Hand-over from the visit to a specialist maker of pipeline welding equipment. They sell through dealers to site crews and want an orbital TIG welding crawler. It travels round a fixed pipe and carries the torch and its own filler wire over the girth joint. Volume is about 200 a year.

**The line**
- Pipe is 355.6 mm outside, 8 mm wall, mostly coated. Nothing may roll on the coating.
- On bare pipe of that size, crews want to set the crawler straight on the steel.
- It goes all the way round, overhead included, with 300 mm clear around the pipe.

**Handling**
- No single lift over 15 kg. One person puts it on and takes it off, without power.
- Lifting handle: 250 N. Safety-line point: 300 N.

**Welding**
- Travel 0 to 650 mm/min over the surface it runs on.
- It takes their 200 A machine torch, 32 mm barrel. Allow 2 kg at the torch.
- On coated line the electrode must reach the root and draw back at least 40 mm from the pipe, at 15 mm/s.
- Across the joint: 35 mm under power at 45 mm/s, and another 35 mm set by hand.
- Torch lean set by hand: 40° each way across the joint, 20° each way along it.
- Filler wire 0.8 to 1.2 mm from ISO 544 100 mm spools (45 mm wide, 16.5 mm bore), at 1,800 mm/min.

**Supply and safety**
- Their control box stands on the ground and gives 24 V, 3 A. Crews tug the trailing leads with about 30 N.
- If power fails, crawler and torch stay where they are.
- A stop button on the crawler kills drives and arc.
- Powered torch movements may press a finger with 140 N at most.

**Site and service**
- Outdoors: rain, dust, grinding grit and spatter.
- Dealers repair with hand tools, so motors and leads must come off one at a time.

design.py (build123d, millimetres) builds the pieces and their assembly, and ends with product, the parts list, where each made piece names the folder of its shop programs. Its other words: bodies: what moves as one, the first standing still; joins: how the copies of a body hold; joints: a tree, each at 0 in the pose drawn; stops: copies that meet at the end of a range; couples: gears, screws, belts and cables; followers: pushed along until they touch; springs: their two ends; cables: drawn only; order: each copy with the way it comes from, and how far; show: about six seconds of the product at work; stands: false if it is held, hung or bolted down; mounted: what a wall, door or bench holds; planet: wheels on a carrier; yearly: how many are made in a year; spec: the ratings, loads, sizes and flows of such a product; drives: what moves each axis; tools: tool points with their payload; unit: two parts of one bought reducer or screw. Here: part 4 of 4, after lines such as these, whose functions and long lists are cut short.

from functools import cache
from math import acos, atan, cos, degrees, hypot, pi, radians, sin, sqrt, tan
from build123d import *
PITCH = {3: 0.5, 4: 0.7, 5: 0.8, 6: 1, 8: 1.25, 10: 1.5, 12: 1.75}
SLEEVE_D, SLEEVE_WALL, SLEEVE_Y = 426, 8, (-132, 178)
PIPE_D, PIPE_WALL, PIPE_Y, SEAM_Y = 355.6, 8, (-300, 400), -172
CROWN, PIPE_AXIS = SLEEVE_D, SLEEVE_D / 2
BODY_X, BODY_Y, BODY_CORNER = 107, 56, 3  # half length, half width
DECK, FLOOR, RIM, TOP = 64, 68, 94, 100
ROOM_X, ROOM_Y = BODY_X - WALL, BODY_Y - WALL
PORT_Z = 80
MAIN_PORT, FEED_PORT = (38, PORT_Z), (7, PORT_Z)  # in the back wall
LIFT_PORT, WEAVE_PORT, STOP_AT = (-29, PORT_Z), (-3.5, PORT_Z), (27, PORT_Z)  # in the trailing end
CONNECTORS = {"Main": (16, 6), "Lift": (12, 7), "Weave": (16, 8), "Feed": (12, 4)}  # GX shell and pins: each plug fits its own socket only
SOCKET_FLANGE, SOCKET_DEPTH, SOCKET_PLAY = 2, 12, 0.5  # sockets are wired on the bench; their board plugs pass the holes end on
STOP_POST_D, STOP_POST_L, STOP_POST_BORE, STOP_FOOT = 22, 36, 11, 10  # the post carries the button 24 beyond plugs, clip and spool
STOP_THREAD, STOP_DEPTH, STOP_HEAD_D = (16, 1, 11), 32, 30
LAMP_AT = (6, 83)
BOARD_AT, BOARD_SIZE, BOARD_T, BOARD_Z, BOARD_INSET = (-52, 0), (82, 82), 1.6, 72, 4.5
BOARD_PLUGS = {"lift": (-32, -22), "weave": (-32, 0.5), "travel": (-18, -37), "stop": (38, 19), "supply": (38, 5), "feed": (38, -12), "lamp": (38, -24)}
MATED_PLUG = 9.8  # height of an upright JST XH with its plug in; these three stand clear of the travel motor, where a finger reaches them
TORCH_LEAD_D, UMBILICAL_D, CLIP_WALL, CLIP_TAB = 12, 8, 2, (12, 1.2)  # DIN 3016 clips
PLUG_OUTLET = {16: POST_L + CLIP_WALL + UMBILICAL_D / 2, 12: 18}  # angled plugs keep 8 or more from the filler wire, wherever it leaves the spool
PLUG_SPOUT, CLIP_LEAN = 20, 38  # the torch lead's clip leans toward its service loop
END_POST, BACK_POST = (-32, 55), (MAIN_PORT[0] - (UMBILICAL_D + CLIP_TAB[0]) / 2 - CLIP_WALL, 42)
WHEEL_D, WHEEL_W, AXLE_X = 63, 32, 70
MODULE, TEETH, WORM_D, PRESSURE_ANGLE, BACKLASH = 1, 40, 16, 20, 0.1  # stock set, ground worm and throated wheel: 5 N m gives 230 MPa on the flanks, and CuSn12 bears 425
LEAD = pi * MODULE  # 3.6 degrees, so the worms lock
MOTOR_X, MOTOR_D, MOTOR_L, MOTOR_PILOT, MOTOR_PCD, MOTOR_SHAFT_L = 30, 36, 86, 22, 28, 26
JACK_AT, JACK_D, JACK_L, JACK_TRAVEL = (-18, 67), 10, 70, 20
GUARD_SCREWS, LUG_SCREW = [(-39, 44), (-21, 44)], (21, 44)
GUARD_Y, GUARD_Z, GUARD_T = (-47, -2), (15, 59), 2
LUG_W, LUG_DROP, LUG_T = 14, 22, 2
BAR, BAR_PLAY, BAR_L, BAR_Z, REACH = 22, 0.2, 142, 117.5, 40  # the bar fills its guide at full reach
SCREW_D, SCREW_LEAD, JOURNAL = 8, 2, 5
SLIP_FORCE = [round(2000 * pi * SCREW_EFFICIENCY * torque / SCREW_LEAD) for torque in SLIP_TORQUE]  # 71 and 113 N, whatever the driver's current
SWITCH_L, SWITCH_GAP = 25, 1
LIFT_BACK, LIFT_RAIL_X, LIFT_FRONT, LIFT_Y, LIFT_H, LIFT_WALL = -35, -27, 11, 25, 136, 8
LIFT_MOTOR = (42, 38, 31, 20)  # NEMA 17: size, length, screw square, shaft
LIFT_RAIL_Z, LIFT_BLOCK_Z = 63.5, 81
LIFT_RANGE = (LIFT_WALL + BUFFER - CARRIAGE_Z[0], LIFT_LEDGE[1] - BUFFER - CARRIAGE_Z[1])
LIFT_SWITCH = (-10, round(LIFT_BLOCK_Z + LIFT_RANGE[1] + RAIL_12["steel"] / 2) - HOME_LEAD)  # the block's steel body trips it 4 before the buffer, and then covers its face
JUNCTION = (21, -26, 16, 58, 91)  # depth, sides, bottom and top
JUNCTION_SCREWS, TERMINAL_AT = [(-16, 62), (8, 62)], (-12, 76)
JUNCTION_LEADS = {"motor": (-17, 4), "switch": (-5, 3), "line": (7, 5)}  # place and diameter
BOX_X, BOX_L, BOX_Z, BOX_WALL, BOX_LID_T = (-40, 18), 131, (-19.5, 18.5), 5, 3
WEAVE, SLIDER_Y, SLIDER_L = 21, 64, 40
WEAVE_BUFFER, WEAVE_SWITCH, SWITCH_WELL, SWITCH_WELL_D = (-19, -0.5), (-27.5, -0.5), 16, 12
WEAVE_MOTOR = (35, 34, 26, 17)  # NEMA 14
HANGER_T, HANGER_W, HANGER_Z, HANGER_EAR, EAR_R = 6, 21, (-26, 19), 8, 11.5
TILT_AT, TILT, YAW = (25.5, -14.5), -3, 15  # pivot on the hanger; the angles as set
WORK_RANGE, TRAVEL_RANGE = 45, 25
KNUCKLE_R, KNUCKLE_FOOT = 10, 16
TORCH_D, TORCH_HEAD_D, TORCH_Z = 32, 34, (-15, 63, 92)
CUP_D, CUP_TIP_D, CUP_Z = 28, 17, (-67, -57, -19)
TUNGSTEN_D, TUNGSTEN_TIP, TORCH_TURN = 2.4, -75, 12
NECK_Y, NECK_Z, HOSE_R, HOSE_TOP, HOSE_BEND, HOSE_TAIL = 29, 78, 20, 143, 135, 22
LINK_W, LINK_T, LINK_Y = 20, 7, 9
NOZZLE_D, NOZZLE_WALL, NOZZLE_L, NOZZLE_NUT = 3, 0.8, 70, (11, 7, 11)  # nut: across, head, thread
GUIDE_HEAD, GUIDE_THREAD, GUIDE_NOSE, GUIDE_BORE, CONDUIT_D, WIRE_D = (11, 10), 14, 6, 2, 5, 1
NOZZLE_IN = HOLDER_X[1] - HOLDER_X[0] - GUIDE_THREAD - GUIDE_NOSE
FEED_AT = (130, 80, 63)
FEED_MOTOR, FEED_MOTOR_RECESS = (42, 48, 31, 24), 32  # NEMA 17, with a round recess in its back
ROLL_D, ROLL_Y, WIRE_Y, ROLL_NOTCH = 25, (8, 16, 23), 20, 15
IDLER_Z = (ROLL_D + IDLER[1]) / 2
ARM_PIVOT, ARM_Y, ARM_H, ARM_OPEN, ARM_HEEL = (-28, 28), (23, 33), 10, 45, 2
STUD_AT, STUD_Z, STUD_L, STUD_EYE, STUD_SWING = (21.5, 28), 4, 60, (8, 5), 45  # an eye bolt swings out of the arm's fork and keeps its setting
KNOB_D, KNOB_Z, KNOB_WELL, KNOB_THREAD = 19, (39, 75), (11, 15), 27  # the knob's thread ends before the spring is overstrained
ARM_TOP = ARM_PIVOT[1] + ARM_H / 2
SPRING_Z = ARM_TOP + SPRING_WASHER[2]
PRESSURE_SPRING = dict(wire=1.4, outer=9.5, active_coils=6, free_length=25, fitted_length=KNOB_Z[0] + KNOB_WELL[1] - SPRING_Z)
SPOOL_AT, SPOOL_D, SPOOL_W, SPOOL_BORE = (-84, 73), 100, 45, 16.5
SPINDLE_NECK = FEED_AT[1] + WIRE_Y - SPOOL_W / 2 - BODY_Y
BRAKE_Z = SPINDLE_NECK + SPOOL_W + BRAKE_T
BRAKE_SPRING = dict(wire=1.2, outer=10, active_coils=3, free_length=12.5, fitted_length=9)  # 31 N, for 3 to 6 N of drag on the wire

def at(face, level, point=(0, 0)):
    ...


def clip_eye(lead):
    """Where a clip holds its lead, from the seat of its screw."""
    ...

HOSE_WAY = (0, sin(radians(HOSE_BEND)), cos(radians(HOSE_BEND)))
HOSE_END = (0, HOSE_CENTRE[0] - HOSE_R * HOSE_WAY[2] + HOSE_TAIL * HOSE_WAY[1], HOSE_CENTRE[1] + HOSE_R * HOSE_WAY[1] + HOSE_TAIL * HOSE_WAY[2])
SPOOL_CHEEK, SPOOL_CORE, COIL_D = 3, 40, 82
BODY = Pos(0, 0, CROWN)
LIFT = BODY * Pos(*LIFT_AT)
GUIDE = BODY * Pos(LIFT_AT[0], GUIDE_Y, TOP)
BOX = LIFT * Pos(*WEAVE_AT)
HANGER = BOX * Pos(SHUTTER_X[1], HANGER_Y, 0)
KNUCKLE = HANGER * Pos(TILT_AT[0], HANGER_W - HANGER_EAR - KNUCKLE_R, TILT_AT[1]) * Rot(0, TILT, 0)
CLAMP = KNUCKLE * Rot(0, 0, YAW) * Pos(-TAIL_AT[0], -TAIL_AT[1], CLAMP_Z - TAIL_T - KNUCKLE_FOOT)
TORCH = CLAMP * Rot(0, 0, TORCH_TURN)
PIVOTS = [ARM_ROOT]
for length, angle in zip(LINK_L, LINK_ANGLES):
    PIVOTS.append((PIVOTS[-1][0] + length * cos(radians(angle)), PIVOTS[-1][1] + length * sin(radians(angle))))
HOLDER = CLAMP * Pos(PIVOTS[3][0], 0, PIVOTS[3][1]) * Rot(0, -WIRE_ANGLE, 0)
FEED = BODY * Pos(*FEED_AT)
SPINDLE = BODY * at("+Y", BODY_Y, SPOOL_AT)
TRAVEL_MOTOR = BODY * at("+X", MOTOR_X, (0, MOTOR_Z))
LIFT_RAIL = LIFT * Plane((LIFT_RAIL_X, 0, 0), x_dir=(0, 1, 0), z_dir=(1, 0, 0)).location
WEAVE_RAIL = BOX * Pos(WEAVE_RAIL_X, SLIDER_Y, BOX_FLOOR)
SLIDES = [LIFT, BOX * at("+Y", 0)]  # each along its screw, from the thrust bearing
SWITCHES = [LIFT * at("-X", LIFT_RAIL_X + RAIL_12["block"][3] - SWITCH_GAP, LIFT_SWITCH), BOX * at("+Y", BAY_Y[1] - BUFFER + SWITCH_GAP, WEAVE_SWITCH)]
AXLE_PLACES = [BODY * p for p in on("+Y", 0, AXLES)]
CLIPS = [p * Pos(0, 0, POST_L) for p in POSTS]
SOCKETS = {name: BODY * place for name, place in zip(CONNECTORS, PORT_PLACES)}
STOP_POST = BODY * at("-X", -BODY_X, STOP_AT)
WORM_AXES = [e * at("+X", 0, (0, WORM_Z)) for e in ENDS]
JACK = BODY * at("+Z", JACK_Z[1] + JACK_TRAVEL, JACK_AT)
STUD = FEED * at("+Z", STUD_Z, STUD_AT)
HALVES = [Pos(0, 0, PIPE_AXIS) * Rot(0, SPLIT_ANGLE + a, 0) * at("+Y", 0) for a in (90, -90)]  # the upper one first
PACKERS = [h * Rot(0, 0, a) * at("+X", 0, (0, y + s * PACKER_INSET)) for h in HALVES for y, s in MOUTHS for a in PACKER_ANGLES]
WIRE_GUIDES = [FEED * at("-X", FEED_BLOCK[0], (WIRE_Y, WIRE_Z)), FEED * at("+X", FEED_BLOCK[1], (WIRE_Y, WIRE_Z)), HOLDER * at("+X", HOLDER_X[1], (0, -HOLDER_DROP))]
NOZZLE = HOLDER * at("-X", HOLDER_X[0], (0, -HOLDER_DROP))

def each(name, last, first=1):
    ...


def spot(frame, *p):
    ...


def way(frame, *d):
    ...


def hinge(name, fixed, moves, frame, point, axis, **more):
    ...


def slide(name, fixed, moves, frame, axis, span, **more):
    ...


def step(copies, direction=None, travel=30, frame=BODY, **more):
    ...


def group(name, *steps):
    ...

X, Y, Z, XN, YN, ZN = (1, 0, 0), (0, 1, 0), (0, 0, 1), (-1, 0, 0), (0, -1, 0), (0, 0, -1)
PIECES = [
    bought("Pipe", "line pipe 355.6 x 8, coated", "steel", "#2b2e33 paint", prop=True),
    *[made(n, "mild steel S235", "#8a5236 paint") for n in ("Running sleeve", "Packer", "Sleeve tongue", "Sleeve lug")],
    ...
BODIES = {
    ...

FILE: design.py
    "upper link": ["Upper link-1", "Link screw-2"],
    "middle link": ["Middle link-1"],
    "lower link": ["Lower link-1", "Link screw-3", "Holder screw-1"],
    "nozzle": ["Nozzle holder-1", "Nozzle nut-1", "Nozzle-1", "Nozzle screw-1", "Wire guide-3", "Conduit screw-3"],
    "feed roll": ["Feed motor shaft-1", "Feed roll-1", "Roll screw-1", "Roll bearing inner-1"],
    "pressure arm": ["Pressure arm-1", "Idler inner-1", "Idler screw-1"],
    "idler": ["Idler outer-1"],
    "tension bolt": ["Tension stud-1", "Pressure spring-1", "Tension knob-1"],
    "spring seat": ["Spring washer-1"],
    "spool": ["Spool-1", "Wire coil-1", "Brake washer-1"],
}
JACK_RANGE = [360 * mm / PITCH[JACK_D] for mm in (-JACK_TRAVEL, JACK_L - JACK_TRAVEL + 1)]
CLEAR_OF_WORK = {"reach": -REACH, "lift": LIFT_RANGE[1]}
JOINTS = [
    hinge("orbit", "pipe", "carriage", Pos(0, 0, PIPE_AXIS), (0, 0, 0), Y, lifts_off=True),  # not its weight but four magnets keep it on, all the way round
    hinge("front axle", "carriage", "front wheels", AXLE_PLACES[0], (0, 0, 0), Z),
    hinge("rear axle", "carriage", "rear wheels", AXLE_PLACES[1], (0, 0, 0), Z),
    hinge("worm shaft", "carriage", "worm shaft", WORM_AXES[0], (0, 0, 0), Z),
    hinge("travel rotor", "carriage", "travel rotor", TRAVEL_MOTOR, (0, 0, 0), Z),
    {**hinge("jack", "carriage", "jack", JACK, (0, 0, -JACK_TRAVEL - 10), Z, range=JACK_RANGE), "type": "screw", "pitch": PITCH[JACK_D], "comes_out": True},
    slide("reach", "carriage", "lift frame", GUIDE * Pos(0, 0, BAR_Z - TOP), Y, (-REACH, 0), holds_by=["Reach knob-1", "Reach bar-1"]),
    slide("lift", "lift frame", "weave box", LIFT_RAIL * Pos(0, LIFT_BLOCK_Z, 6), Y, LIFT_RANGE),  # low enough to touch the root, for the start of the arc
    hinge("lift rotor", "lift frame", "lift rotor", SLIDES[0], (0, 0, 2.5), Z),
    slide("weave", "weave box", "slider", WEAVE_RAIL * Pos(0, 0, 5), Y, (-WEAVE, WEAVE)),
    hinge("weave rotor", "weave box", "weave rotor", SLIDES[1], (0, 0, 2.5), Z),
    hinge("work angle", "slider", "hanger", HANGER, (HANGER_T / 2, 0, 0), X, range=[-WORK_RANGE, WORK_RANGE], after=CLEAR_OF_WORK, holds_by=["Work angle screw-1", "Hanger-1"]),
    hinge("travel angle", "hanger", "torch", KNUCKLE, (0, KNUCKLE_R, 0), Y, range=[-TRAVEL_RANGE - TILT, TRAVEL_RANGE - TILT], after=CLEAR_OF_WORK, holds_by=["Travel angle screw-1", "Hanger-1"]),
    *[hinge(name, fixed, moves, CLAMP, (p[0], LINK_Y + LINK_T, p[1]), Y, range=span, after=CLEAR_OF_WORK, holds_by=[screw, held])
      for name, fixed, moves, p, span, screw, held in (
          ("wire shoulder", "torch", "upper link", PIVOTS[0], [-75, 3], "Link screw-1", "Upper link-1"),
          ("wire elbow", "upper link", "middle link", PIVOTS[1], [-200, 3], "Link screw-2", "Middle link-1"),
          ("wire wrist", "middle link", "lower link", PIVOTS[2], [-178, 3], "Link screw-3", "Middle link-1"),
          ("wire aim", "lower link", "nozzle", PIVOTS[3], [-285, 38], "Holder screw-1", "Nozzle holder-1"))],
    hinge("feed", "carriage", "feed roll", FEED, (0, 0, 0), Y),
    hinge("pressure arm", "carriage", "pressure arm", FEED, (ARM_PIVOT[0], sum(ARM_Y) / 2, ARM_PIVOT[1]), YN, range=[0, ARM_OPEN], after={"tension bolt": STUD_SWING}),
    hinge("tension bolt", "carriage", "tension bolt", STUD, (0, 0, 0), Y, range=[0, STUD_SWING], holds_by=["Spring washer-1", "Pressure arm-1"]),
    slide("spring seat", "tension bolt", "spring seat", FEED * at("+Z", ARM_TOP, STUD_AT), Z, (PRESSURE_SPRING["fitted_length"] - PRESSURE_SPRING["free_length"], 3)),
    hinge("idler", "pressure arm", "idler", FEED, (0, WIRE_Y, IDLER_Z), Y),
    hinge("spool", "carriage", "spool", SPINDLE, (0, 0, SPINDLE_NECK + SPOOL_W / 2), Z, holds_by=["Spindle-1", "Spool-1"]),
]


def thrust_steps(k, out):
    return [step([f"Screw bearing outer-{k}", f"Screw bearing inner-{k}"], out), step(f"Bearing nut-{k}", out), step(f"Retainer-{k}", out), step(each("Retainer screw", 2 * k, 2 * k - 1), out)]


def gearbox(k, out):
    """A closed worm gear with its axle and wheels, built on the bench."""
    sides = ((2 * k - 1, YN), (2 * k, Y))
    return [
        group(f"worm shaft {k}", step(f"Worm shaft-{k}"), step(f"Worm-{k}", out, 50), step(f"Spring pin-{k}", Y), step([f"Worm bearing inner-{k}", f"Worm bearing outer-{k}"], out),
              step(f"Shaft washer-{k}", out), step(f"Shaft screw-{k}", out)),
        group(f"axle {k}", step(f"Axle-{k}"), step(f"Key-{k}", X)),
        *[group(f"wheel {e}", step(f"Pole disc-{e}"), step(f"Ring magnet-{e}", way_), step(f"Pole disc-{e + 4}", way_)) for e, way_ in sides],
        group(f"gearbox {k}", step(f"Gear case-{k}"), step([f"Worm support inner-{k}", f"Worm support outer-{k}"], out, 60), step(f"Worm wheel-{k}", Y, 40),
              step(f"@worm shaft {k}", out, 110, lead=round(LEAD, 4), at=spot(WORM_AXES[0], 0, 0, 0)), step(f"Worm shim-{k}", out), step(f"Circlip-{k}", out),
              *[step(f"Hub seal-{e}", way_) for e, way_ in sides], step(f"@axle {k}", Y, 80),
              *[s for e, way_ in sides for s in (step(f"@wheel {e}", way_, 60), step(f"Axle collar-{e}", way_), step([f"Axle bearing inner-{e}", f"Axle bearing outer-{e}"], way_))]),
    ]


def sleeve_half(k):
    """Each half carries its own tongues, and the lugs for the other's."""
    packers, lugs = range(4 * k - 3, 4 * k + 1), each("Sleeve lug", 6 - 2 * k, 5 - 2 * k)
    return group(f"half {k}", step(f"Running sleeve-{k}"), *[step(f"Packer-{n}", ZN, 40, PACKERS[n - 1]) for n in packers], step(each("Sleeve tongue", 2 * k, 2 * k - 1), XN, 40, HALVES[k - 1]),
                 step(lugs, X, 40, HALVES[k - 1]), *[step(f"Packer screw-{n}", ZN, 40, PACKERS[n - 1]) for n in packers])


ORDER = [
    *gearbox(1, X), *gearbox(2, XN),
    group("travel motor", step("Motor mount-1"), step(["Travel motor-1", "Travel motor shaft-1"], XN, 40), step(each("Travel motor screw", 4), X), step("Motor pulley-1", X), step("Pulley screw-2", Y)),
    group("lid", step("Lid-1"), step("Motor cowl-1", Z), step(each("Cowl screw", 4), ZN)),
    group("trailing end", step("End plate-2"), step("Cable post-1", XN), step("Post screw-1", X)),
    group("front plate", step("Front plate-1"), step(["Axle shim-1", "Axle shim-3"], Y), step(["Chassis dowel-1", "Chassis dowel-3"], Z)),
    group("back plate", step("Back plate-1"), step("Cable post-2", Y), step("Post screw-2", YN), step(["Axle shim-2", "Axle shim-4"], YN), step(["Chassis dowel-2", "Chassis dowel-4"], Z),
          step("Jack block-1", Y), step(each("Jack block screw", 2), Y), step("Back guard-1", Y), step(each("Guard screw", 10, 7), Y)),
    group("lift carriage", step("Lift carriage-1"), step(["Lift screw-1", "Lift nut-1"], Z, 100), step(each("Nut screw", 4), Z), step(each("Box dowel", 2), X)),
    group("lift motor", step("Lift plate-1"), step(["Lift motor-1", "Lift motor shaft-1"], Z), step(each("Lift motor screw", 4), ZN)),
    group("weave motor", step(["Weave motor-1", "Weave motor shaft-1"]), step("Coupling-2", YN), step("Weave flange-1", YN, 40), step(each("Weave motor screw", 4), YN)),
    group("slider", step("Weave slider-1"), step(["Weave screw-1", "Weave nut-1"], YN, 80), step(each("Nut screw", 8, 5), YN)),
    group("head",
          step("Lift housing-1"), step("Reach bar-1", Y), step(each("Bar screw", 4), YN, 60), step(["Buffer-1", "Buffer-2"], YN),
          step(["Lift rail-1", "Lift block-1"], X, 50), step(each("Lift rail screw", 2), X, 50), step(each("Lift rail screw", 4, 3), X, 50, aside={"Lift block-1": [0, 0, -36]}),
          step("@lift carriage", path=[[0.3, 0, 0], [0, 0, 13], [60, 0, 0]]), step(each("Lift block screw", 4), X, 40), *thrust_steps(1, ZN),
          step("Coupling-1", Z), step("Lift dowel-1", Z), step("@lift motor", Z, 40), step(each("Lift plate screw", 2), Z),
          step("Home switch-1", XN), step("Switch nut-1", XN), step("Terminal strip-1", XN), step("Terminal screw-1", XN), step("Junction box-1", XN), step(each("Junction screw", 2), XN), step(each("Grommet", 3), XN),
          step("Lift cover-1", YN), step(each("Lift cover screw", 2), YN),
          step("Weave box-1", X), step(each("Box screw", 2), X, 80), step(["Buffer-3", "Buffer-4"], Z, 40),
          step(["Weave rail-1", "Weave block-1"], Z, 50), step(["Weave rail screw-1", "Weave rail screw-4"], Z, 50),
          step("Weave rail screw-2", Z, 50, aside={"Weave block-1": [0, 15, 0]}), step("Weave rail screw-3", Z, 50, aside={"Weave block-1": [0, -15, 0]}),
          step("@slider", path=[[0, 12.2, 0], [0, 0, 4], [0, 0, 50]]), step(each("Weave block screw", 4), Z, 40), *thrust_steps(2, YN),
          step(each("Flange dowel", 2), Y), step("@weave motor", Y, 40), step(each("Flange screw", 2), Y, 45), step("Home switch-2", Y, 40), step("Switch nut-2", Y, 40),
          step("Weave plate-1", X), step(each("Weave plate screw", 2), X), step("Weave lid-1", Z), step(each("Weave lid screw", 2), Z),
          step("Stop pin-1", X), step("Hanger-1", X), step("Angle washer-1", X), step("Work angle screw-1", X)),
    group("torch",
          step(["Torch-1", "Torch hose sleeve-1"]), step("Torch sleeve-1", ZN, 40, TORCH), step("Collet body-1", ZN, 40, TORCH), step("Cup-1", ZN, 50, TORCH),
          step("Collet-1", Z, 150, TORCH), step("Tungsten-1", Z, 180, TORCH), step("Back cap-1", Z, 100, TORCH)),
    group("wire arm",
          step("Nozzle holder-1"), step("Wire guide-3", X, 30, HOLDER), step("Conduit screw-3", Y, 30, WIRE_GUIDES[2]),
          step("Nozzle nut-1", XN, 30, HOLDER), step("Nozzle-1", XN, 30, HOLDER), step("Nozzle screw-1", Y, 30, NOZZLE),
          step("Lower link-1", Y, 30, CLAMP), step("Holder screw-1", YN, 30, CLAMP), step("Middle link-1", Y, 30, CLAMP), step("Link screw-3", Y, 30, CLAMP),
          step("Upper link-1", YN, 30, CLAMP), step("Link screw-2", Y, 30, CLAMP)),
    group("torch clamp",
          step("Clamp back-1"), step("Knuckle-1", Z, 30, CLAMP), step("Knuckle screw-1", ZN, 30, CLAMP), step("Stop pin-2", Y), step("@torch", YN, 90, CLAMP), step("Clamp cap-1", YN, 30, CLAMP),
          step(each("Clamp screw", 2), YN, 40, CLAMP), step("@wire arm", YN, 40, CLAMP), step("Link screw-1", YN, 30, CLAMP)),
    group("pressure arm", step("Pressure arm-1"), step(["Idler inner-1", "Idler outer-1"], YN), step("Idler screw-1", YN)),
    group("feed roll", step("Feed roll-1"), step(["Roll bearing inner-1", "Roll bearing outer-1"], Y)),
    group("feeder",
          step("Feeder plate-1"), step(each("Feeder dowel", 2), Y), step(["Feed motor-1", "Feed motor shaft-1"], YN, 40), step(each("Feed motor screw", 4), Y), step("@feed roll", Y), step("Roll screw-1", Z),
          step("Feeder block-1", Y, 40), step(each("Feeder block screw", 2), Y, 40), step("Wire guide-1", XN), step("Wire guide-2", X), step(each("Conduit screw", 2), Y),
          step("Tension stud-1", Y), step("Stud pin-1", Y), step("@pressure arm", Z, 60), step("Arm pivot-1", Y), step("Spring washer-1", Z, 40), step("Pressure spring-1", Z, 40), step("Tension knob-1", Z, 40)),
    group("carriage",
          step("@gearbox 1"), step("Pulley-1", XN, 60), step("Pulley screw-1", Y), step("Shaft coupling-1", XN), step("@gearbox 2", XN),
          step("@front plate", YN), step("@back plate", Y), step("Housing-1", Z, 60), step(each("Chassis screw", 6), Z, 50), step(each("Case screw", 8), Z, 40),
          step("End plate-1", X), step("@trailing end", XN), step(each("Chassis screw", 10, 7), Z, 50),
          step("Board-1", Z, 40), step(each("Board screw", 4), Z, 40),
          step(["Main socket-1", "Feed socket-1"], Y, 40), step(["Lift socket-1", "Weave socket-1"], XN), step(each("Socket screw", 2) + each("Socket screw", 8, 7), Y), step(each("Socket screw", 6, 3), XN),
          step("Stop post-1", XN), step("Stop button-1", XN, 50), step("Lamp-1", X), step("@travel motor", Z, 60), step(each("Mount screw", 2), YN),
          step("Belt-1", in_place="threaded"),  # between the shafts' ends, up through the window and over the motor's plain pulley
          step("Belt guard-1", ZN, 60), step(each("Belt guard screw", 4), ZN, 60), step("Jack screw-1", Z, 80),
          step("@lid", Z, 50), step(each("Lid screw", 6), Z), step("Guide-1", Z), step(each("Guide screw", 4), Z, 40), step("Reach pin-1", Z, 40),
          step("Heat shield-1", YN), step(each("Shield screw", 3), YN), step("Wheel guard-1", X), step("Tether lug-1", X), step("Wheel guard-2", XN),
          step(each("Guard screw", 3), X), step(each("Guard screw", 6, 4), XN), step("Grip flange-1", X), step("Grip-1", X), step("Grip bolt-1", X, 100),
          step("@head", Z, 150), step("Guide cap-1", Z), step(each("Guide cap screw", 4), Z), step(each("Gib screw", 2), XN), step("Reach knob-1", Z),
          step("@torch clamp", path=[[0, -8, 0], [200, 0, 0]]), step("Angle washer-2", Y), step("Travel angle screw-1", Y),
          step("Feeder insulator-1", Y), step(each("Insulator screw", 2), Y), step("@feeder", Y, 80), step(each("Feeder plate screw", 2), Y),
          step("Spindle-1", Y), step(["Spool-1", "Wire coil-1"], Y, 80), step("Brake washer-1", Y, 40), step("Brake spring-1", Y, 40), step("Brake nut-1", Y),
          step(["Main plug-1", "Feed plug-1"], Y), step(["Lift plug-1", "Weave plug-1"], XN),
          step("Torch lead clip-1", XN), step("Clip screw-1", XN), step("Umbilical clip-1", Y), step("Clip screw-2", Y)),
    sleeve_half(1), sleeve_half(2),
    step("Pipe-1"), step("@half 1", Y, 250, HALVES[0]), step("@half 2", Y, 250, HALVES[1]), step(["Splice screw-1", "Splice screw-3"], YN, 40), step(["Splice screw-2", "Splice screw-4"], Y, 40),
    step("@carriage", Z, 100),
]


def cable(d, finish, *points):
    """Each point: body, frame, place in that frame and, if it is held there, its heading."""
    return {"d": d, "finish": finish, "through": [[body, spot(frame, *p), *[way(frame, *h) for h in heading]] for body, frame, p, *heading in points]}


def run(body, frame, *points):
    return [(body, frame, *p) if isinstance(p[0], tuple) else (body, frame, p) for p in points]


def header(name, height, heading, aside=0):
    x, y = BOARD_PLUGS[name]
    return (BOARD_AT[0] + x, BOARD_AT[1] + y + aside, BOARD_Z + BOARD_T + height), heading


def upright(name):
    """Down into the plug of an upright header."""
    return header(name, MATED_PLUG, ZN), header(name, 0, ZN)


def socket_tail(name):
    return "carriage", SOCKETS[name], (0, 0, -SOCKET_DEPTH), ZN


def plug_tail(name, heading):
    return "carriage", SOCKETS[name], (0, PLUG_SPOUT, PLUG_OUTLET[CONNECTORS[name][0]]), heading


def junction(name):
    """From outside the junction box to its terminal strip."""
    y, z = JUNCTION_LEADS[name][0], TERMINAL_AT[1]
    return run("lift frame", LIFT, ((LIFT_BACK - JUNCTION[0], y, z), X), ((LIFT_BACK - 6, y, z), X))


def draped(r, y, *angles):
    return [(r * sin(radians(a)), y, r * cos(radians(a)) - PIPE_AXIS) for a in angles]


RUBBER, LEAD_R = "black rubber", PIPE_D / 2 + TORCH_LEAD_D / 2 + 2
END_EYE = [((clip_eye(TORCH_LEAD_D)[0], s * CLIP_TAB[0] / 2, clip_eye(TORCH_LEAD_D)[1]), Y) for s in (-1, 1)]
SERVICE_LOOP = [((-36, -56, 149), (-1, 1.7, -0.7)), ((-169, 99, 133), (-0.2, 0.2, -0.7)), ((-168, 100, 102), (0.2, -0.2, -0.7)), ((-145, 73, 73), (0.5, -0.6, -0.2))]
RIBBON = 1.3  # thickness of the flat looms on the upright headers
LINER_END = ((-5, FEED_AT[1] + WIRE_Y, 93), (-1, 0, 0.27))
KNOT = (125, 18, -26)
CABLES = [
    # umbilical, to the control box
    cable(UMBILICAL_D, RUBBER, *run("carriage", BODY, *[((MAIN_PORT[0], BODY_Y + PLUG_OUTLET[16], z), ZN) for z in (PORT_Z - PLUG_SPOUT, BACK_POST[1] - 6)], ((MAIN_PORT[0], 112, 4), (0, 1, -0.05)),
                               (28, 195, 6), (20, 280, -14), *draped(LEAD_R, 345, 22), *draped(LEAD_R, 362, 45, 68, 90), ((LEAD_R, 362, -380), ZN))),
    # torch lead: welding current and argon, from the welding source; 400 lie between torch and clip, and bar, lift and weave at their ends need 320, bends included
    cable(TORCH_LEAD_D, RUBBER, ("torch", TORCH, HOSE_END, HOSE_WAY), *run("carriage", BODY, *SERVICE_LOOP), *run("carriage", CLIPS[0], *END_EYE),
          *run("carriage", BODY, ((-138, 48, -31), (-0.1, 0.9, -0.7)), (-120, 170, -16), (-80, 270, -32), *draped(LEAD_R, 352, -5), *draped(LEAD_R, 374, 22, 45, 68, 90), ((LEAD_R, 374, -380), ZN))),
    # lift motor and home switch to the junction box, and its line to the body
    cable(JUNCTION_LEADS["motor"][1], RUBBER, *run("lift frame", LIFT, ((-LIFT_MOTOR[0] / 2, -10, 177), XN), (-48, -17, 169), (-66, -19, 143), (-75, -19, 104)), *junction("motor")),
    cable(JUNCTION_LEADS["switch"][1], RUBBER, ("lift frame", SWITCHES[0], (0, 0, SWITCH_L), Z), *run("lift frame", LIFT, ((-55, *LIFT_SWITCH), XN), ((-70, -7, 90), ZN)), *junction("switch")),
    cable(JUNCTION_LEADS["line"][1], RUBBER, plug_tail("Lift", Y), *run("carriage", BODY, (-140, -44, 34), (-178, -76, 48)), *run("lift frame", LIFT, (-94, 30, 66)), *junction("line")),
    # weave motor and home switch
    cable(4, RUBBER, *run("weave box", BOX, ((-WEAVE_MOTOR[0] / 2, BOX_L + 27, -8), XN), (-42, BOX_L + 22, -16)), *run("carriage", BODY, (-104, -80, 40), (-124, -62, 12), (-125, -20, 18)), plug_tail("Weave", YN)),
    cable(3, RUBBER, ("weave box", SWITCHES[1], (0, 0, SWITCH_L), Z), *run("weave box", BOX, ((WEAVE_SWITCH[0], BOX_L + 2, WEAVE_SWITCH[1]), Y), (-41, BOX_L + 19, -14)),
          *run("carriage", BODY, (-104, -84, 40), (-127, -64, 12), (-129, -20, 18)), plug_tail("Weave", YN)),
    # feed motor
    cable(4, RUBBER, ("carriage", FEED, (0, 5 - FEED_MOTOR[1], -FEED_MOTOR[0] / 2), ZN), *run("carriage", BODY, (118, 60, 18), (76, 65, 14), (30, 64, 18), ((FEED_PORT[0], BODY_Y + PLUG_OUTLET[12], 44), Z)), plug_tail("Feed", YN)),
    # looms inside the housing
    cable(3, "red plastic", socket_tail("Main"), *run("carriage", BODY, (32, 29, 80), (16, 15, 80), header("supply", 3, XN))),
    *[cable(1.6, "red plastic", ("carriage", STOP_POST, (0, 2 * s, STOP_POST_L - STOP_DEPTH), ZN),
            *run("carriage", BODY, ((-ROOM_X, STOP_AT[0] + 2 * s, PORT_Z), X), ((-84, STOP_AT[0] + 2 * s, 91), X), ((-20, 30 + s, 91), X), ((-2 + s, 27, 84), (0, -1, -1)), header("stop", 3, XN, -1.25 * s))) for s in (-1, 1)],
    cable(RIBBON, "grey plastic", socket_tail("Lift"), *run("carriage", BODY, ((-88.5, -33.5, 81), (0.5, -0.7, 0.4)), ((-84.5, -37.5, 88), (0.4, 0.2, 0.9)), ((-82.5, -29.5, 92.5), Y), *upright("lift"))),
    cable(RIBBON, "grey plastic", socket_tail("Weave"), *run("carriage", BODY, ((-89.5, -7.5, 81.5), (0.3, -0.8, 0.5)), ((-85.5, -13.5, 88.5), (0.4, 0.1, 0.9)), ((-82.5, -8, 92.7), (0.2, 1.1, 0)), *upright("weave"))),
    cable(2.4, "grey plastic", socket_tail("Feed"), *run("carriage", BODY, (7, 22, 75), (4, -2, 73), header("feed", 3, XN))),
    *[cable(1.2, colour, ("carriage", BODY * at("+X", BODY_X, LAMP_AT), (0, s, -16), ZN), *run("carriage", BODY, (70, 14 + s, 76), (48, 24 + s, 70), (28, 22 + s, 70), (12 - s, -12, 70), header("lamp", 3, XN, s)))
      for colour, s in (("yellow plastic", -1), ("blue plastic", 1))],
    cable(RIBBON, "grey plastic", ("carriage", TRAVEL_MOTOR * Rot(0, 0, -45), (MOTOR_D / 2 - 2, 0, 5 - MOTOR_L), X),
          *run("carriage", BODY, (-47, -19, 88), ((-38, -21, 88), X), ((-28, -31, 89), YN), ((-38, -41, 91), XN), ((-61, -37, 92), XN), *upright("travel"))),
    # filler wire: from the spool into a PTFE liner that leads it past the plugs, through the rolls, in a PTFE-lined conduit to the nozzle, and the end that melts off
    cable(WIRE_D, "copper", ("carriage", SPINDLE, (0, -COIL_D / 2, SPINDLE_NECK + SPOOL_W / 2)), ("carriage", BODY, LINER_END[0])),
    cable(CONDUIT_D, RUBBER, ("carriage", WIRE_GUIDES[0], (0, 0, 2), Z), ("carriage", WIRE_GUIDES[0], (0, 0, 16), Z), ("carriage", BODY, *LINER_END)),
    cable(WIRE_D, "copper", ("carriage", WIRE_GUIDES[0], (0, 0, 2), ZN), ("carriage", WIRE_GUIDES[1], (0, 0, 2), Z)),
    cable(CONDUIT_D, RUBBER, ("carriage", WIRE_GUIDES[1], (0, 0, 2), Z), ("carriage", WIRE_GUIDES[1], (0, 0, 16), Z), *run("carriage", BODY, (216, 99, 67), (284, 80, 59), (323, 28, 57), (324, -45, 54), (281, -96, 49), (220, -118, 37)),
          ("nozzle", WIRE_GUIDES[2], (0, 0, 16), ZN), ("nozzle", WIRE_GUIDES[2], (0, 0, 2), ZN)),
    cable(WIRE_D, "copper", *run("nozzle", NOZZLE, ((0, 0, NOZZLE_NUT[1]), Z), ((0, 0, NOZZLE_L - NOZZLE_IN + 15), Z))),
    # safety cord, knotted in a loop through the lug
    *[cable(2, "#e8e0c8 plastic", *run("carriage", BODY, ((BODY_X + GUARD_T, LUG_SCREW[0], LUG_SCREW[1] - LUG_DROP), X), (119, 18 + s, 12), (123, 18 + 1.3 * s, -6), KNOT)) for s in (-6, 6)],
    cable(2, "#e8e0c8 plastic", *run("carriage", BODY, KNOT, *[p for a, y in ((42, 18), (50, 12), (61, -20), (73, -42), (90, -44)) for p in draped(SLEEVE_D / 2 + 3, y, a)])),
]

product = {
    "name": "Magnetic orbital TIG pipe welding carriage",
    "yearly": 200,
    "pieces": {name: piece for entry in PIECES for name, piece in entry.items()},
    "bodies": BODIES,
    "joins": [
        *[[f"Packer-{k}", f"Running sleeve-{(k + 3) // 4}", "weld"] for k in range(1, 9)],  # fillet welds
        *[[f"Sleeve {n}-{k}", f"Running sleeve-{h}", "weld"] for n, halves in (("tongue", (1, 1, 2, 2)), ("lug", (2, 2, 1, 1))) for k, h in enumerate(halves, 1)],
        *[[f"Ring magnet-{k}", f"Pole disc-{d}", "glue"] for k in (1, 2, 3, 4) for d in (k, k + 4)],
        *[[f"Axle bearing inner-{k}", f"Axle-{(k + 1) // 2}", "press"] for k in (1, 2, 3, 4)],
        *[[f"Worm support inner-{k}", f"Worm shaft-{k}", "glue"] for k in (1, 2)],  # medium retaining compound
        *[["Shaft coupling-1", f"Worm shaft-{k}", "clamp"] for k in (1, 2)],  # tightened last, with both worms on their driving flanks
        *[[f"Hub seal-{k}", f"Gear case-{(k + 1) // 2}", "press"] for k in (1, 2, 3, 4)],
        *[[f"{a}-{k}", b.format(k), "press"] for k in (1, 2) for a, b in (("Spring pin", "Worm-{}"), ("Box dowel", "Lift carriage-1"), ("Flange dowel", "Weave box-1"), ("Feeder dowel", "Feeder plate-1"))],
        *[[f"Chassis dowel-{k}", plate, "press"] for k, plate in enumerate(["Front plate-1", "Back plate-1"] * 2, 1)],
        ["Roll bearing inner-1", "Feed roll-1", "press"],
        ["Reach pin-1", "Guide-1", "press"],
        ["Lift dowel-1", "Lift housing-1", "press"],
        ["Stop pin-1", "Weave plate-1", "press"],
        ["Stop pin-2", "Knuckle-1", "press"],
        *[[f"Coupling-{k}", f"{n} {shaft}-1", "clamp"] for k, n in ((1, "Lift"), (2, "Weave")) for shaft in ("screw", "motor shaft")],
        *[[f"Buffer-{k}", "Lift housing-1" if k < 3 else "Weave box-1", "glue"] for k in (1, 2, 3, 4)],
        *[["Torch sleeve-1", other, "clamp"] for other in ("Torch-1", "Clamp back-1", "Clamp cap-1")],
        ["Tungsten-1", "Collet-1", "clamp"],
    ],
    "joints": JOINTS,
    "stops": [
        *[{"joint": "reach", "at": end, "between": ["Reach bar-1", "Reach pin-1"]} for end in (-REACH, 0)],
        *[{"joint": "lift", "at": end, "between": ["Lift carriage-1", f"Buffer-{k}"]} for k, end in enumerate(LIFT_RANGE, 1)],
        *[{"joint": "weave", "at": end, "between": ["Weave slider-1", f"Buffer-{k}"]} for k, end in enumerate((-WEAVE, WEAVE), 3)],
        *[{"joint": "work angle", "at": s * WORK_RANGE, "between": ["Hanger-1", "Stop pin-1"]} for s in (-1, 1)],
        *[{"joint": "travel angle", "at": s * TRAVEL_RANGE - TILT, "between": ["Hanger-1", "Stop pin-2"]} for s in (-1, 1)],
        {"joint": "pressure arm", "at": 0, "between": ["Idler outer-1", "Feed roll-1"]},  # with no wire in; 1 mm wire lifts the arm by a degree
        {"joint": "pressure arm", "at": ARM_OPEN, "between": ["Pressure arm-1", "Feeder block-1"]},
        {"joint": "tension bolt", "at": STUD_SWING, "between": ["Tension stud-1", "Feeder block-1"]},
        {"joint": "jack", "at": JACK_RANGE[0], "between": ["Jack screw-1", "Jack block-1"]},
    ],
    "followers": [{"joint": "spring seat", "between": ["Spring washer-1", "Pressure arm-1"], "toward": -1}],
    "couples": [
        {"follows": "orbit", "drive": "front axle", "ratio": WHEEL_D / SLEEVE_D, "between": ["Running sleeve-1", "Pole disc-1"], "friction": True, "planet": True},
        {"follows": "worm shaft", "drive": "front axle", "ratio": -TEETH, "between": ["Worm-1", "Worm wheel-1"]},
        {"follows": "rear axle", "drive": "worm shaft", "ratio": -1 / TEETH, "between": ["Worm wheel-2", "Worm-2"]},
        {"follows": "travel rotor", "drive": "worm shaft", "between": ["Motor pulley-1", "Pulley-1"], "belt": "Belt-1"},
        {"follows": "lift rotor", "drive": "lift", "ratio": -360 / SCREW_LEAD, "between": ["Lift screw-1", "Lift nut-1"], "unit": True},
        {"follows": "weave rotor", "drive": "weave", "ratio": -360 / SCREW_LEAD, "between": ["Weave screw-1", "Weave nut-1"], "unit": True},
        {"follows": "idler", "drive": "feed", "between": ["Idler outer-1", "Feed roll-1"], "friction": True},  # the wire runs between them
    ],
    "springs": [{"copy": "Pressure spring-1", "from": ["tension bolt", spot(FEED, *STUD_AT, KNOB_Z[0] + KNOB_WELL[1])], "to": ["spring seat", spot(FEED, *STUD_AT, SPRING_Z)]},
                {"copy": "Brake spring-1", "from": ["carriage", spot(SPINDLE, 0, 0, BRAKE_Z + BRAKE_SPRING["fitted_length"])], "to": ["spool", spot(SPINDLE, 0, 0, BRAKE_Z)]}],
    "drives": [
        {"joint": "front axle", "by": ["Travel motor-1", "Travel motor shaft-1"], "rated": 10, "peak": 14, "speed": 20, "brake": True},  # 650 mm/min; the worms hold by friction, with a thin margin; the torque is that of both axles together
        {"joint": "lift", "by": ["Lift motor-1", "Lift motor shaft-1"], "rated": 60, "peak": SLIP_FORCE[0], "speed": 15},  # overhead 54 N of it reach the tip; with bar and weave run right out 130 N would prise the wheels off, and 106 N with the torch leaned out too
        {"joint": "weave", "by": ["Weave motor-1", "Weave motor shaft-1"], "rated": 100, "peak": SLIP_FORCE[1], "speed": 45},  # under the 140 N that a finger bears
        {"joint": "feed", "by": ["Feed motor-1", "Feed motor shaft-1"], "rated": 0.4, "peak": 0.44, "speed": 138},  # 1,800 mm/min of wire
    ],
    # Supply: 24 V, 3 A from the control box, through the umbilical, the main socket (6 pins, 7 A), header J1 and fuse F1
    #   24 V drive rail, 2.7 A: through the stop button to all four drivers and the lamp, and back up the umbilical to the arc relay;
    #   pressing the button leaves the drives dead and drops the arc
    #   24 V logic rail, 0.1 A: the home switches, and regulator U1 for 5 V, 0.15 A (controller, encoder, RS-485)
    #   RS-485 pair: commands and arc voltage; the lift halts when the tungsten touches; the controller reports a stop, and the control box lets the gas run on
    # Travel motor (1.2 A, limited to 1.5): DRV8871 bridge; its encoder goes to two interrupt inputs; 6-core loom to header J5, beside the motor
    # Lift motor: A4988 A2 set to 0.8 A peak (0.17 N m), 7-way header J2, lift socket (GX12, 7 pins), line to the junction box, motor lead; its home switch shares the line
    # Weave motor: A4988 A3 set to 1 A peak (0.13 N m), 8-way header J3, weave socket (GX16, 8 pins, one for the screen), motor lead; its home switch has its own lead to the same plug, with an in-line plug (M8, 3 pins) partway
    # Feed motor: A4988 A4 set to 1.2 A peak, 4-way header J4, feed socket (GX12, 4 pins), motor lead
    # Stop button: header J6 (JST XH). Lamp: header J7 (JST PH, so neither lead fits the other's), lit while the drive rail is live
    # No fans, and no brake yet: the worms hold by friction with a thin margin, so the travel motor still needs one; detent torque holds the slides
    # Welding current (200 A) and argon reach the torch by its own lead and return by the pipe; the torch sleeve keeps the current off the chassis,
    #   and the nozzle holder, the liners, the feeder insulator and the plastic spool do so for the filler wire
    "cables": CABLES,
    "tools": [{"on": "Torch-1", "at": spot(TORCH, 0, 0, TUNGSTEN_TIP), "payload_kg": 2}],
    "order": ORDER,
    "show": [
        {"move": {"lift": -39, "weave": -4}, "seconds": 1},
        *[{"move": {"front axle": round(45 * k * SLEEVE_D / WHEEL_D, 1), "weave": 4 * (-1) ** k - 4, "feed": 180 * k, "spool": 55 * k}, "seconds": 0.6, "steady": True} for k in range(1, 9)],
        {"move": {"lift": 0, "weave": 0}, "seconds": 0.8},
    ],
    "stands": False,
    "mounted": ["Pipe-1"],  # the line lies fast on its skids
    "spec": {
        "grams": 12000 + 26400,
        "volts": 24,
        "watts": 72,
        "flows": [{"of": "argon", "bar": 0.2, "in": spot(TORCH, 0, NECK_Y, TORCH_Z[2] - 4), "out": spot(TORCH, 4, 0, CUP_Z[0] + 2), "bore": 1}],
        "loads": [{"on": "Grip-1", "newtons": 250, "way": list(Z)}, {"on": "Torch-1", "newtons": 20, "way": list(ZN)}, {"on": "Tether lug-1", "newtons": 300, "way": list(ZN)},
                  *[{"on": post, "newtons": 30, "way": list(ZN)} for post in each("Cable post", 2)]],
    },
}
